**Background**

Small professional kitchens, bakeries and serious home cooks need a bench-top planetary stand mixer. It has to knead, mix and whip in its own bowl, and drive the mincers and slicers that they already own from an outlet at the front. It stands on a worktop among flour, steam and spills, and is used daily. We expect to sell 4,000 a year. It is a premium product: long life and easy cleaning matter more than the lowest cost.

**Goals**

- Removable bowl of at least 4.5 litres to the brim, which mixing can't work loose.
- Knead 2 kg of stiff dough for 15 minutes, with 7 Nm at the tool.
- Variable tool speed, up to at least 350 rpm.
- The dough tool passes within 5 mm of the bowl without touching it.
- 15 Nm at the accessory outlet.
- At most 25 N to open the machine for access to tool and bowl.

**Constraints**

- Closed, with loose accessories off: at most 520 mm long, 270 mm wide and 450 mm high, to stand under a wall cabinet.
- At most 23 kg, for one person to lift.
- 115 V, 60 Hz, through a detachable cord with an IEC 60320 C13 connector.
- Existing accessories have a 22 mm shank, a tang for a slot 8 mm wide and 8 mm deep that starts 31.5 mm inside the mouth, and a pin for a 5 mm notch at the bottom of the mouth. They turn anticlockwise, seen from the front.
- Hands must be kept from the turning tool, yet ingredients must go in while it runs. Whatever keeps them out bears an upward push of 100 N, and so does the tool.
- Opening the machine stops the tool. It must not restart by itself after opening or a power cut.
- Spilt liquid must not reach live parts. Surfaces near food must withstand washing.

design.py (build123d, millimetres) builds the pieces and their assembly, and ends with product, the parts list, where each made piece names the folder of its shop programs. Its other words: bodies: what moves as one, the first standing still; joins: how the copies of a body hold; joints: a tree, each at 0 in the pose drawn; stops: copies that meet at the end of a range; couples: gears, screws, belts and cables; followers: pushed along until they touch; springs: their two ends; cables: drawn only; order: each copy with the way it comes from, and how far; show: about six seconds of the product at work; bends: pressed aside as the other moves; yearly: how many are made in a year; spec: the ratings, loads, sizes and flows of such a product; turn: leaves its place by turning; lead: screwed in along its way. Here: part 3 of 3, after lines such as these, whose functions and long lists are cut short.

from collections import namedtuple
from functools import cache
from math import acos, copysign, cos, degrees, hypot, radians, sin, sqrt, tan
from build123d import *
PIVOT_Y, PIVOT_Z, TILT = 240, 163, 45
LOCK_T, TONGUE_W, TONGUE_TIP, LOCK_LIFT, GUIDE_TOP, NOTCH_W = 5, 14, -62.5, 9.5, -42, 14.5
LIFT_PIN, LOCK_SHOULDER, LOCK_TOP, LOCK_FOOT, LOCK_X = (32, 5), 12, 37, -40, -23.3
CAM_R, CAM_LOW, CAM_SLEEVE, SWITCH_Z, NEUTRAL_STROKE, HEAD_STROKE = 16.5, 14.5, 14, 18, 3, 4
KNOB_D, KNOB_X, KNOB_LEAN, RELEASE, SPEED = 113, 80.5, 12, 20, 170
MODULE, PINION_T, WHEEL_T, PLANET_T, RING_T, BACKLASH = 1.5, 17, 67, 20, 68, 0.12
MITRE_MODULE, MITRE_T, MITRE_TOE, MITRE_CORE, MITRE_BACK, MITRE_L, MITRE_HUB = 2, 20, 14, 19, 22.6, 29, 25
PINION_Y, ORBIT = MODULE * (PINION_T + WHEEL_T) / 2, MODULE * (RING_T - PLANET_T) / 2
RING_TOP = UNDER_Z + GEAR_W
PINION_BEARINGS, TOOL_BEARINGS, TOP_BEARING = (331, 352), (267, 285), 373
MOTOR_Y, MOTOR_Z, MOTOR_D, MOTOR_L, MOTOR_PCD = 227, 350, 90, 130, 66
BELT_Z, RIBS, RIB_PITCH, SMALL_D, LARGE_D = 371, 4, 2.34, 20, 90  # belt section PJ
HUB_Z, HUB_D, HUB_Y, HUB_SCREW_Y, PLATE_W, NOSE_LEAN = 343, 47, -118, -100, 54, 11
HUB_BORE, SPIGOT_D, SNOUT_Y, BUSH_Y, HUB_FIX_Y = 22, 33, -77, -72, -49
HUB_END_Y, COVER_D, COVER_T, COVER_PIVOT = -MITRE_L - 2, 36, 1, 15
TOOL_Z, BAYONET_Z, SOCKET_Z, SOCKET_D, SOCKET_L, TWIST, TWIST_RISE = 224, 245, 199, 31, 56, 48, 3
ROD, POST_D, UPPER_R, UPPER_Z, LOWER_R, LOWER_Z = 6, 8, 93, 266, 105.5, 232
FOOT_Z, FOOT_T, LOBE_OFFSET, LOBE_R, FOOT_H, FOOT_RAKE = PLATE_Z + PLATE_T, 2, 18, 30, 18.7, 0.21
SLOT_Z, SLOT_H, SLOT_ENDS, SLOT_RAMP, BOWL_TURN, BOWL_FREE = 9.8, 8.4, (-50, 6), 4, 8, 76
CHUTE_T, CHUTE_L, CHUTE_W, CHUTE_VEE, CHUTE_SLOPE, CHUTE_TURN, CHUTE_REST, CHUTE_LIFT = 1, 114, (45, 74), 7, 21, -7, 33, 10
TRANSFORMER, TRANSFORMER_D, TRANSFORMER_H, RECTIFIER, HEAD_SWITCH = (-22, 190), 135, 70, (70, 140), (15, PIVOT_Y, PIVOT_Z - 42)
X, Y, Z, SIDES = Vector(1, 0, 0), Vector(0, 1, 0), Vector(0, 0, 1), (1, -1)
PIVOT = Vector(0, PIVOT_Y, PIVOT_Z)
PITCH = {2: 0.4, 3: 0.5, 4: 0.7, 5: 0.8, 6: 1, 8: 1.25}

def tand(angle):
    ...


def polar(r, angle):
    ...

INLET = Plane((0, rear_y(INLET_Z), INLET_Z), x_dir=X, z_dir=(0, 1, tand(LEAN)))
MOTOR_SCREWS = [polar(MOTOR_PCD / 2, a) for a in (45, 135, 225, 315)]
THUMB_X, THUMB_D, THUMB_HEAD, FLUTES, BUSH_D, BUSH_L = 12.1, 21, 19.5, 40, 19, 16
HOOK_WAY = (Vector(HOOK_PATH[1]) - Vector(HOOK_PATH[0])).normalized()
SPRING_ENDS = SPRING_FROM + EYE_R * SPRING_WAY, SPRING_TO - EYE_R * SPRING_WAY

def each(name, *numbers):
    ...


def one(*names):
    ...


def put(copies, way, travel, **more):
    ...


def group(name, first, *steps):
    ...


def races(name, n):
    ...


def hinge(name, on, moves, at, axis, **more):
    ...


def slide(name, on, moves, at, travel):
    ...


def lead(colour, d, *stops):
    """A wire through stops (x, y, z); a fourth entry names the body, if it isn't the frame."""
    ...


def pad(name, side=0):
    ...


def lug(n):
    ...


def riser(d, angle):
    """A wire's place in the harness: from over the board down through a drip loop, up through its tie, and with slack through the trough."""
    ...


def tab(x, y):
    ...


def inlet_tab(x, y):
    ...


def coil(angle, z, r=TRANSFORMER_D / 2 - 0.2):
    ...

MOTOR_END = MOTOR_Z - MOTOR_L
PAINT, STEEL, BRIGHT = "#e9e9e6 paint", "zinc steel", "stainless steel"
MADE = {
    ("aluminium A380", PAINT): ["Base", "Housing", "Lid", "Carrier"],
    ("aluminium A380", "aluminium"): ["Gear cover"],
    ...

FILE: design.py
LOCKED_SCREWS = {
    "ISO4762 M4x10": ["Chassis screw"], "ISO4762 M4x12": ["Bracket screw"], "ISO4762 M4x20": ["Cover screw"], "ISO4762 M5x12": ["Bearing screw", "Motor screw", "Hub screw", "Lid bolt", "Guard screw"],
    "ISO4762 M5x16": ["Ring screw"], "ISO7380 M6x16": ["Transformer screw"], "ISO7380 M4x10": ["Bottom screw"], "ISO4026 M4x6": ["Set screw"],
    "ISO7045 M2x10": ["Switch screw"], "ISO7045 M3x6": ["Board screw", "Leaf screw", "Shield screw", "Tie screw"], "ISO7045 M3x8": ["Unit screw", "Knob screw"]}

STANDARD = {
    **{f"{size} with locking patch": names for size, names in LOCKED_SCREWS.items()},
    "ISO4762 M4x8": ["Earth screw"], "ISO4762 M4x20": ["Rectifier screw"], "TAPPING 4.2x9.5": ["Lock bracket screw"],
    "ISO7040 M8": ["Pulley nut"], "ISO10511 M4": ["Rectifier nut"], "ISO7089 M8": ["Pulley washer"], "ISO7089 M4": ["Bracket washer"], "DIN6799 8": ["Shaft clip"], "STANDOFF M3x10": ["Standoff"],
    "BEARING 6902": ["Bearing inner ring", "Bearing outer ring"], "BEARING 6001": ["Pinion bearing inner ring", "Pinion bearing outer ring"], "BEARING 6901": ["Top bearing inner ring", "Top bearing outer ring"]}


def unit(what, material, finish, **more):
    return {"bought": what, "material": material, "finish": finish, **more}


def thread(male, d, a, b):
    return {"male": male, "d": d, "pitch": PITCH[d], "from": list(a), "to": list(b)}


MOTOR = "fan-cooled brushless motor 48 V 300 W, 1.4 Nm up to 2000 rpm, 3000 rpm at most, with Hall sensors and thermal cut-out"
POT, SWITCH, DOOR_SWITCH = "hollow-shaft potentiometer 10k, 14 mm D bore", "long-stroke subminiature changeover microswitch 12 V 1 A", "sealed plunger switch with flange, positively opening break contact, 12 V 1 A"
PIECES = {
    **{n: {"folder": n.lower().replace(" ", "_"), "material": material, "finish": finish} for (material, finish), names in MADE.items() for n in names},
    **{n: {"bought": size} for size, names in STANDARD.items() for n in names},
    "Motor": unit(MOTOR, "steel", "black paint", grams=3700, threads=[thread(False, 5, (*p, 0), (*p, -11)) for p in MOTOR_SCREWS]),
    "Motor shaft": unit(MOTOR, "steel", "steel"),
    "Belt": unit("ribbed belt 4 PJ 508", "rubber", "black rubber"),
    "Transformer": unit("encapsulated toroidal transformer 115 V to 38 V 600 VA, 135 x 70, low inrush, with thermal fuse, centre M6", "steel", "black plastic", grams=4700, threads=[thread(False, 6, (0, 0, 0), (0, 0, 16))]),
    "Rectifier": unit("bridge rectifier 25 A 200 V", "aluminium", "aluminium", grams=28),
    "Mains inlet": unit("mains inlet IEC 60320 C14 with fuse drawer and 6.3 A slow fuse, wired by insulated receptacles", "PA6", "black plastic", grams=20),
    "Potentiometer": unit(POT, "PBT-GF30", "black plastic"), "Potentiometer rotor": unit(POT, "PBT-GF30", "white plastic"),
    "Neutral switch": unit(SWITCH, "PBT-GF30", "black plastic"), "Neutral switch plunger": unit(SWITCH, "PBT-GF30", "red plastic"),
    "Head switch": unit(DOOR_SWITCH, "PBT-GF30", "black plastic"), "Head switch plunger": unit(DOOR_SWITCH, "PBT-GF30", "black plastic"),
    "Foot": unit("rubber foot 18 x 3.5 on a steel stud M4 with locking patch", "steel", "black rubber", grams=3, threads=[thread(True, 4, (0, 0, 3.5), (0, 0, 12))]),
    "Spring anchor": unit("eye anchor for tension springs, M6 with locking patch", "steel", "blackened steel", threads=[thread(True, 6, (0, 0, 0), (0, 0, 9))]),  # backed off until its eye lies across
    "Hub bush": unit("flanged sintered bush 15 x 19 x 16", "sintered bronze", "bronze"), "Front bush": unit("sintered bush 15 x 19 x 16", "sintered bronze", "bronze"),
    "Lip seal": unit("shaft lip seal 15 x 24 x 5", "rubber NBR", "black rubber"),
    "Cover pin": unit("round head grooved pin ISO 8746 2 x 8, nickel-plated", "brass", "nickel"),
    "Cover washer": unit("curved spring washer DIN 137 A 2, 0.3 thick, 0.7 high, 25 N", "stainless spring steel 301", BRIGHT, flexible=True),
    "Potentiometer screw": unit("shoulder screw M3, shoulder 4 x 3.2, with locking patch", "steel", STEEL, threads=[thread(True, 3, (0, 0, 0), (0, 0, -3))]),
    "Wheel pin": unit("grooved pin ISO 8745 3 x 8", "steel", "steel"), "Cover dowel": unit("grooved pin ISO 8745 4 x 10", "steel", "steel"), "Lift pin": unit("grooved pin ISO 8745 5 x 24", "steel", "steel"),
    "Bayonet pin": unit("grooved pin ISO 8745 6 x 20", "stainless steel 304", BRIGHT),
    "Keeper pin": unit("slotted spring pin ISO 8752 2 x 12", "spring steel", "blackened steel"), "Carrier pin": unit("slotted spring pin ISO 8752 4.5 x 24", "spring steel", "blackened steel"),
    "Wave washer": unit("wave spring washer 10.5 x 18, 0.2 thick, 1.5 high, 25 N", "spring steel", "blackened steel", flexible=True),
    "Cable tie": unit("cable tie with screw eye, for the harness", "PA6", "black plastic"),
    "Earth lug": unit("crimp ring terminal M4", "copper", "tin"), "Earth washer": unit("serrated lock washer DIN 6798 A 4.3", "spring steel", STEEL),
    "Mitre key": unit("parallel key DIN 6885 A 5 x 5 x 14", "steel C45", "steel"), "Planet key": unit("parallel key DIN 6885 A 4 x 4 x 12", "steel C45", "steel"),
    "Pulley key": unit("parallel key DIN 6885 A 3 x 3 x 8", "steel C45", "steel"),
    "Bore circlip": unit("internal circlip DIN 472 28 x 1.2", "spring steel", "blackened steel", flexible=True),
    "Mitre circlip": unit("external circlip DIN 471 15 x 1", "spring steel", "blackened steel", flexible=True),
    "Planet circlip": unit("external circlip DIN 471 12 x 1", "spring steel", "blackened steel", flexible=True)}
PIECES["Bowl bolt"]["threads"] = [thread(True, 6, (0, 0, -2), (0, 0, -11))]  # locked and sealed by adhesive in the thread, which no join names
PIECES["Thumb screw"]["threads"] = [thread(True, 6, (0, 0, 0), (0, 0, 13.5))]
PIECES["Detent leaf"]["flexible"] = True
CHUTE_NOTCHES, CHUTE_AXIS = Vector(*polar(UPPER_R * cos(radians(34.5)), CHUTE_TURN), UPPER_Z), Vector(polar(1, CHUTE_TURN - 90))
CHUTE_OUT = Vector(*polar(1, CHUTE_TURN), tand(CHUTE_SLOPE + CHUTE_LIFT))
HUB_KEY_WAY = X.rotate(Axis.Y, -180 / MITRE_T)
STRUTS = each("Guard strut", 2) + each("Rear strut", 2)

product = {
    "name": "Tilt-head planetary stand mixer, 5 litres",
    "yearly": 4000,
    "pieces": PIECES,
    "bodies": {
        "frame": one("Base"),
        "bowl": one("Bowl", "Bowl foot"),
        "head": [*one("Housing", "Lid", "Lock bracket", "Lock spring", "Potentiometer", "Neutral switch", "Motor bracket", "Motor", "Belt", "Gear cover", "Ring gear", "Hub", "Hub screw",
                      "Upper guard ring", "Lower guard ring", "Bearing outer ring", "Top bearing outer ring", "Bore circlip", "Earth washer-2", "Earth lug-2", "Earth screw-2", "Spring anchor-2",
                      "Head switch", "Unit screw-3", "Unit screw-4", "Detent leaf", "Hub bush", "Front bush", "Cover pin", "Cover washer"), *STRUTS,
                 *[c for name, n in (("Lid bolt", 2), ("Potentiometer screw", 2), ("Tilt bearing", 2), ("Bearing screw", 6), ("Lock bracket screw", 2), ("Switch screw", 2), ("Bracket washer", 4), ("Bracket screw", 4), ("Motor screw", 4), ("Pinion bearing outer ring", 2),
                                     ("Cover screw", 4), ("Cover dowel", 2), ("Leaf screw", 2), ("Guard post", 3), ("Guard screw", 3)) for c in each(name, n)]],
        "knobs": [*one("Cross shaft", "Cam", "Potentiometer rotor"), *each("Knob", 2), *each("Knob screw", 2), *each("Knob cap", 2), *each("Shaft clip", 2), *each("Wave washer", 2)],
        "bolt": one("Lock bolt", "Lift pin", "Keeper pin"),
        "neutral plunger": one("Neutral switch plunger"),
        "head plunger": one("Head switch plunger"),
        "rotor": one("Motor shaft", "Small pulley", "Set screw"),
        "pinion": [*one("Pinion shaft", "Large pulley", "Pulley key", "Pulley washer", "Pulley nut", "Spacer"), *each("Pinion bearing inner ring", 2)],
        "carrier": one("Carrier", "Main shaft", "Carrier pin", "Gear wheel", "Wheel pin", "Wheel pin-2", "Mitre gear", "Mitre key", "Mitre key-2", "Mitre circlip", "Outer spacer", "Bearing inner ring", "Top bearing inner ring", "Bearing outer ring-2", "Bearing outer ring-3", "Lip seal", "Bore circlip-2"),
        "tool": one("Tool shaft", "Planet gear", "Planet key", "Planet circlip", "Bayonet pin", "Bearing inner ring-2", "Bearing inner ring-3",
                    "Hook socket", "Dough hook"),  # the hook comes off: 3 up, 48 degrees round, and down
        "hub shaft": one("Hub shaft", "Mitre gear-2", "Mitre key-3", "Mitre key-4", "Mitre circlip-2"),
        "hub cover": one("Hub cover"),
        "chute": one("Chute"),
        "thumb screw": one("Thumb screw")},
    "joins": [
        *[[f"Knob cap-{n}", f"Knob-{n}", "glue"] for n in (1, 2)],
        # TIG welds
        *[[*one(a, b), "weld"] for a, b in [("Bowl foot", "Bowl"), ("Dough hook", "Hook socket"), *[(c, "Upper guard ring") for c in STRUTS + each("Guard post", 3)], *[(c, "Lower guard ring") for c in STRUTS]]],
        # bearings (seats k5 and N7), bushes, seal and clinched standoffs bring their own interference, and are drawn at their seats' sizes
        *[[*one(a, b), "press"] for a, b in [
            ("Main shaft", "Carrier"), ("Carrier pin", "Carrier"), ("Bayonet pin", "Tool shaft"), ("Lift pin", "Lock bolt"), ("Lip seal", "Carrier"),
            ("Gear wheel", "Mitre gear"), ("Keeper pin", "Lock bolt"), ("Hub bush", "Hub"), ("Front bush", "Hub"), ("Cover pin", "Hub"),
            ("Bearing outer ring", "Housing"), ("Bearing inner ring", "Main shaft"), ("Top bearing inner ring", "Main shaft"),
            *[(c, "Tool shaft") for c in each("Bearing inner ring", 2, 3)], *[(c, "Carrier") for c in each("Bearing outer ring", 2, 3)], *[(c, "Gear cover") for c in each("Pinion bearing outer ring", 2)],
            *[(c, to) for name, n, to in (("Wheel pin", 2, "Gear wheel"), ("Cover dowel", 2, "Housing"), ("Standoff", 4, "Chassis plate")) for c in each(name, n)]]]],
    "joints": [
        hinge("tilt", "frame", "head", PIVOT, -X, range=[0, TILT], after={"speed knob": -RELEASE}, holds_by=one("Lock bolt", "Base")),
        hinge("speed knob", "head", "knobs", PIVOT, -X, range=[-RELEASE, SPEED], holds_by=one("Wave washer", "Tilt bearing")),
        slide("lock", "head", "bolt", PIVOT, LOCK_LIFT + 0.1),
        slide("neutral switch", "head", "neutral plunger", PIVOT + (LOCK_X + 3.2, 0, SWITCH_Z), NEUTRAL_STROKE),  # changes over from neutral to run 1 mm in, at 8 degrees of the knob
        slide("head switch", "head", "head plunger", HEAD_SWITCH, HEAD_STROKE),  # hidden in the hinge; the base pushes it open as the head rises
        hinge("motor", "head", "rotor", (0, MOTOR_Y, MOTOR_Z), Z),
        hinge("pinion", "head", "pinion", (0, PINION_Y, PINION_BEARINGS[0]), Z),
        hinge("orbit", "head", "carrier", (0, 0, RING_TOP), Z),
        hinge("spin", "carrier", "tool", (0, -ORBIT, TOOL_BEARINGS[0]), Z),
        hinge("hub drive", "head", "hub shaft", (0, BUSH_Y, HUB_Z), Y),
        hinge("hub cover", "head", "hub cover", (0, HUB_Y, HUB_Z + COVER_PIVOT), -Y, holds_by=one("Cover washer", "Hub cover")),
        hinge("thumb screw", "head", "thumb screw", (THUMB_X, HUB_SCREW_Y, HUB_Z), X, type="screw", pitch=PITCH[6], range=[-4 * 360, 12.5 * 360], comes_out=True),
        hinge("chute", "head", "chute", CHUTE_NOTCHES, CHUTE_AXIS, range=[0, CHUTE_LIFT], lifts_off=True),  # its keel lies on the lower ring, and its overhang levers the notches up against the upper one
        hinge("bowl twist", "frame", "bowl", (0, 0, FOOT_Z), Z, range=[0, BOWL_FREE], holds_by=one("Bowl foot", "Bowl bolt"))],  # from 40 to 70 degrees it also lifts out
    "stops": [{"joint": joint, "at": at, "between": one(a, b)} for joint, at, a, b in [
        ("tilt", 0, "Housing", "Base"), ("tilt", TILT, "Housing", "Base"), ("speed knob", -RELEASE, "Knob", "Tilt bearing"), ("speed knob", SPEED, "Knob", "Tilt bearing"),
        ("lock", 0, "Lock bolt", "Base"), ("lock", LOCK_LIFT + 0.1, "Lock bolt", "Cross shaft"), ("bowl twist", 0, "Bowl foot", "Bowl bolt"), ("chute", 0, "Chute", "Lower guard ring")]],
    "couples": [
        {"follows": "pinion", "drive": "motor", "between": one("Large pulley", "Small pulley"), "belt": "Belt-1"},
        {"follows": "orbit", "drive": "pinion", "ratio": -PINION_T / WHEEL_T, "between": one("Gear wheel", "Pinion shaft")},
        {"follows": "spin", "drive": "orbit", "ratio": -RING_T / PLANET_T, "between": one("Planet gear", "Ring gear")},
        {"follows": "hub drive", "drive": "orbit", "ratio": -1, "between": each("Mitre gear", 2, 1)}],
    "followers": [
        {"joint": "lock", "between": one("Lift pin", "Cam"), "toward": -1},
        {"joint": "neutral switch", "between": one("Neutral switch plunger", "Cam"), "toward": -1},
        {"joint": "head switch", "between": one("Head switch plunger", "Base"), "toward": -1}],
    "bends": [one("Detent leaf", "Cam")],
    "springs": [
        {"copy": "Lock spring-1", "from": ["bolt", list(PIVOT + LOCK_SHOULDER * Z)], "to": ["head", list(PIVOT + LOCK_TOP * Z)]},
        {"copy": "Balance spring-1", "from": ["frame", list(SPRING_ENDS[0])], "to": ["head", list(SPRING_ENDS[1])]}],
    "cables": [
        *[lead(colour, 2.5, *inlet_tab(x, 6), (x - 14, 278 - x / 2, z + 16), (-50, 276 - x / 2, z + 8), coil(a, z, 82), coil(a, z)) for colour, x, a, z in (("brown", -8, 124, 68), ("blue", 8, 118, 73))],
        lead("green", 2.5, *inlet_tab(0, -4), (-12, 274, 96), (-34, 270, 95), *lug(0)[::-1]),
        lead("green", 2.5, *lug(0), (-30, 268, 90), *riser(2.5, 62), (50, 262, 200, "head"), (58, 215, 300, "head"), *[(*p, "head") for p in lug(1)[::-1]]),
        *[lead("yellow", 3, coil(0, z), (60, 184, z), (RECTIFIER[0] + p[0], RECTIFIER[1] + p[1] + 4, z), tab(*p)) for z, p in ((50, (-9, 9)), (58, (9, -9)))],
        *[lead(colour, 3, tab(*p), (p[0] + 72, p[1] + 146, z), (79, 200, z), (76.5, 250, z), *pad(name)[::-1]) for colour, name, p, z in (("red", "plus", (9, 9), 50), ("black", "minus", (-9, -9), 64))],
        *[lead(colour, 3, *pad(name), *riser(3, a), (20, MOTOR_Y + y, MOTOR_END, "head")) for colour, name, a, y in (("white", "U", 236, 22), ("brown", "V", 200, 26), ("blue", "W", 164, 30))],
        lead("grey", 4.5, *pad("sensors"), *riser(4.5, 10), (28, MOTOR_Y + 24, MOTOR_END, "head")),
        lead("grey", 3.5, *pad("knob"), *riser(3.5, 112), *[(x, PIVOT_Y + u, PIVOT_Z + w, "head") for x, u, w in ((22, 28, 0), (10, 34, 26), (-28, 34, 26), (-34, 22, 20), (-31, 11.3, 11.3))]),
        lead("black", 3.5, *pad("neutral"), *riser(3.5, 318), *[(x, PIVOT_Y + u, PIVOT_Z + w, "head") for x, u, w in ((28, 16, 10), (10, 22, 29), (-12, 20, 30), (LOCK_X + 3.2, 10.5, SWITCH_Z + 13))]),
        *[lead("red", 1.5, *pad("head", k), *riser(1.5, 275 + 9 * k), (28, PIVOT_Y + 5 * k + 4, 154, "head"), *[(HEAD_SWITCH[0], PIVOT_Y + 5 * k, HEAD_SWITCH[2] + z, "head") for z in (33, 26)]) for k in SIDES]],
    "order": [
        group("bowl", "Bowl", put("Bowl foot", -Z, 20)),
        group("hook", "Hook socket", put("Dough hook", HOOK_WAY, 20)),
        group("guard", "Upper guard ring", put(STRUTS, -Z, 20), put("Lower guard ring", -Z, 20), put(each("Guard post", 3), Z, 20)),
        group("tool shaft", "Tool shaft", put(races("Bearing", 2), -Z, 60), put("Outer spacer", Z, 45), put(races("Bearing", 3), Z, 30), put("Planet key", X, 10)),
        group("planetary head", "Carrier", put("@tool shaft", Z, 90), put("Lip seal", -Z, 45), put("Bore circlip-2", Z, 25), put("Planet gear", Z, 25), put("Planet circlip", Z, 8), put("Bayonet pin", -Y, 25),
              put("Main shaft", Z, 45), put("Carrier pin", X, 30)),
        group("hub", "Hub", put("Hub bush", Y, 20), put("Front bush", -Y, 70), put("Hub shaft", -Y, 115), put("Mitre key-3", HUB_KEY_WAY, 10), put("Mitre key-4", -HUB_KEY_WAY, 10),
              put("Hub cover", -Y, 10), put("Cover washer", -Y, 10), put("Cover pin", -Y, 15)),
        group("gear cover", "Gear cover", put(races("Pinion bearing", 2), -Z, 50), put("Spacer", -Z, 45), put(races("Pinion bearing", 1), -Z, 30), put("Bore circlip", -Z, 20), put("Pinion shaft", -Z, 75),
              put("@hub", -Y, 90), put("Hub screw", Z, 20), {"put": ["Mitre gear-2"], "path": [[0, 18, 0], [0, 0, -60]]}, {"put": ["Mitre circlip-2"], "path": [[0, 4, 0], [0, 0, -45]]}),
        group("wheel", "Gear wheel", put(each("Wheel pin", 2), -Z, 12), put("Mitre gear", Z, 20)),
        group("lock", "Lock bracket", put("Detent leaf", -Y, 45), put(each("Leaf screw", 2), -Z, 15), put(one("Neutral switch", "Neutral switch plunger"), X, 40), put(each("Switch screw", 2), X, 40), put("Cam", X, 50),
              put(one("Potentiometer", "Potentiometer rotor"), -X, 15), put(each("Potentiometer screw", 2), -X, 15), put("Lock spring", X, 20), put("Lock bolt", -Z, 90), put(one("Lift pin", "Keeper pin"), X, 35)),
        {"group": "motor", "steps": [{"put": one("Motor", "Motor shaft")}, put("Motor bracket", Z, 70), put(each("Motor screw", 4), Z, 20), put("Small pulley", Z, 30), put("Set screw", X, 12)]},
        group("head", "Housing", put(races("Bearing", 1), Z, 20), put(each("Cover dowel", 2), Z, 15), put("Ring gear", -Z, 20), put("@planetary head", -Z, 90), put("Mitre key", X, 10), put("Mitre key-2", -X, 10),
              put("@wheel", Z, 70), put("Mitre circlip", Z, 60), put(races("Top bearing", 1), Z, 12), {"put": ["@gear cover"], "path": [[0, 0, 20], [0, -1.5, 0], [0, 0, 55]]}, put(each("Cover screw", 4), Z, 70),
              put(one("Head switch", "Head switch plunger"), Z, 230), put(each("Unit screw", 3, 4), Z, 210),
              put("@guard", -Z, 80), put(each("Guard screw", 3), Z, 100), *[put(f"Earth {n}-2", Z, 90) for n in ("washer", "lug", "screw")], put("Spring anchor-2", -Z, 20), put("@lock", Z, 230), put(each("Lock bracket screw", 2), Z, 210),
              *[step for n, s in ((1, 1), (2, -1)) for step in (put(f"Hinge ring-{n}", s * X, 25), put(f"Tilt bearing-{n}", s * X, 35), put(each("Bearing screw", 3 * n - 2, 3 * n - 1, 3 * n), s * X, 35))],
              put("Cross shaft", X, 200), *[step for n, s in ((1, 1), (2, -1)) for step in (put(f"Wave washer-{n}", s * X, 25), {"put": [f"Shaft clip-{n}"], "path": [[0, -14 * s, 0], [25 * s, 0, 0]]},
                                                                                               *[put(f"Knob{part}-{n}", s * X, 25) for part in ("", " screw", " cap")])],
              put("@motor", Z, 170), put(each("Bracket washer", 4), Z, 80), put(each("Bracket screw", 4), Z, 80), {"put": one("Pulley key"), "path": [[2.5, 0, 0], [0, 0, 30]]}, put("Large pulley", Z, 30),
              put("Pulley washer", Z, 20), put("Pulley nut", Z, 20), put("Belt", Z, 20, in_place="wound"),  # rolled on, then the motor is drawn back and its bracket tightened
              put("Lid", Z, 90), put(each("Lid bolt", 2), -Z, 90), put("Thumb screw", X, 20),
              {"put": ["@hook"], "lead": -TWIST_RISE * 360 / TWIST, "at": [0, -ORBIT, BAYONET_Z], "path": [[0, 0, TWIST_RISE], [0, 0, -40]]}),
        group("chassis", "Chassis plate", put(each("Standoff", 4), -Z, 15), put("Control board", Z, 15), put(each("Board screw", 4), Z, 15), put("Transformer", Z, 20), put("Transformer screw", -Z, 25), put("Rectifier", Z, 15), put("Rectifier screw", -Z, 25), put("Rectifier nut", Z, 15)),
        {"put": one("Base")}, put("Bowl plate", Z, 30), put(each("Bowl bolt", 3), Z, 30), put("Spring anchor", -Z, 100),
        put("Cable tie", -Z, 90), put("Tie screw", -Z, 90), put("Mains inlet", INLET.z_dir, 40), put(each("Unit screw", 2), INLET.z_dir, 20), *[put(f"Earth {n}", -Z, 110) for n in ("washer", "lug", "screw")],
        put("@bowl", Z, 60, turn={"at": [0, 0, FOOT_Z], "axis": list(Z), "angle": 60 - BOWL_TURN}), put("@head", Z, 220), put(each("Ring screw", 4), -Z, 120), put("Balance spring", -Z, 120),  # hooked in with the head up
        put("Drip shield", -Z, 95), put(each("Shield screw", 2), -Z, 95), put("@chassis", -Z, 90), put(each("Chassis screw", 4), -Z, 25), put("Bottom cover", -Z, 15), put(each("Bottom screw", 3), -Z, 20), put(each("Foot", 4), -Z, 20),
        {"put": one("Chute"), "turn": {"at": list(CHUTE_NOTCHES), "axis": list(CHUTE_AXIS), "angle": CHUTE_LIFT}, "path": [[0.7, 0, -1], list(70 * CHUTE_OUT)]}],
    "show": [
        {"move": {"speed knob": -RELEASE}, "seconds": 0.4}, {"move": {"tilt": TILT}, "seconds": 1.2}, {"move": {"tilt": 0}, "seconds": 1.2}, {"move": {"speed knob": 90}, "seconds": 0.7},
        {"move": {"motor": -720 * LARGE_D / SMALL_D * WHEEL_T / PINION_T}, "seconds": 3, "steady": True}, {"move": {"speed knob": 0}, "seconds": 0.5}],
    "spec": {"size": [464, None, 400], "grams": 20500, "volts": 115, "watts": 300,
             "loads": [{"joint": "spin", "newton_metres": 7}, {"joint": "hub drive", "newton_metres": 15}, {"on": "Dough hook-1", "newtons": 100, "way": list(Z)}, {"on": "Bowl-1", "newtons": 40, "way": list(-Z)},
                       {"on": "Lower guard ring-1", "newtons": 100, "way": list(Z), "at": [0, -LOWER_R, LOWER_Z]}]},
}
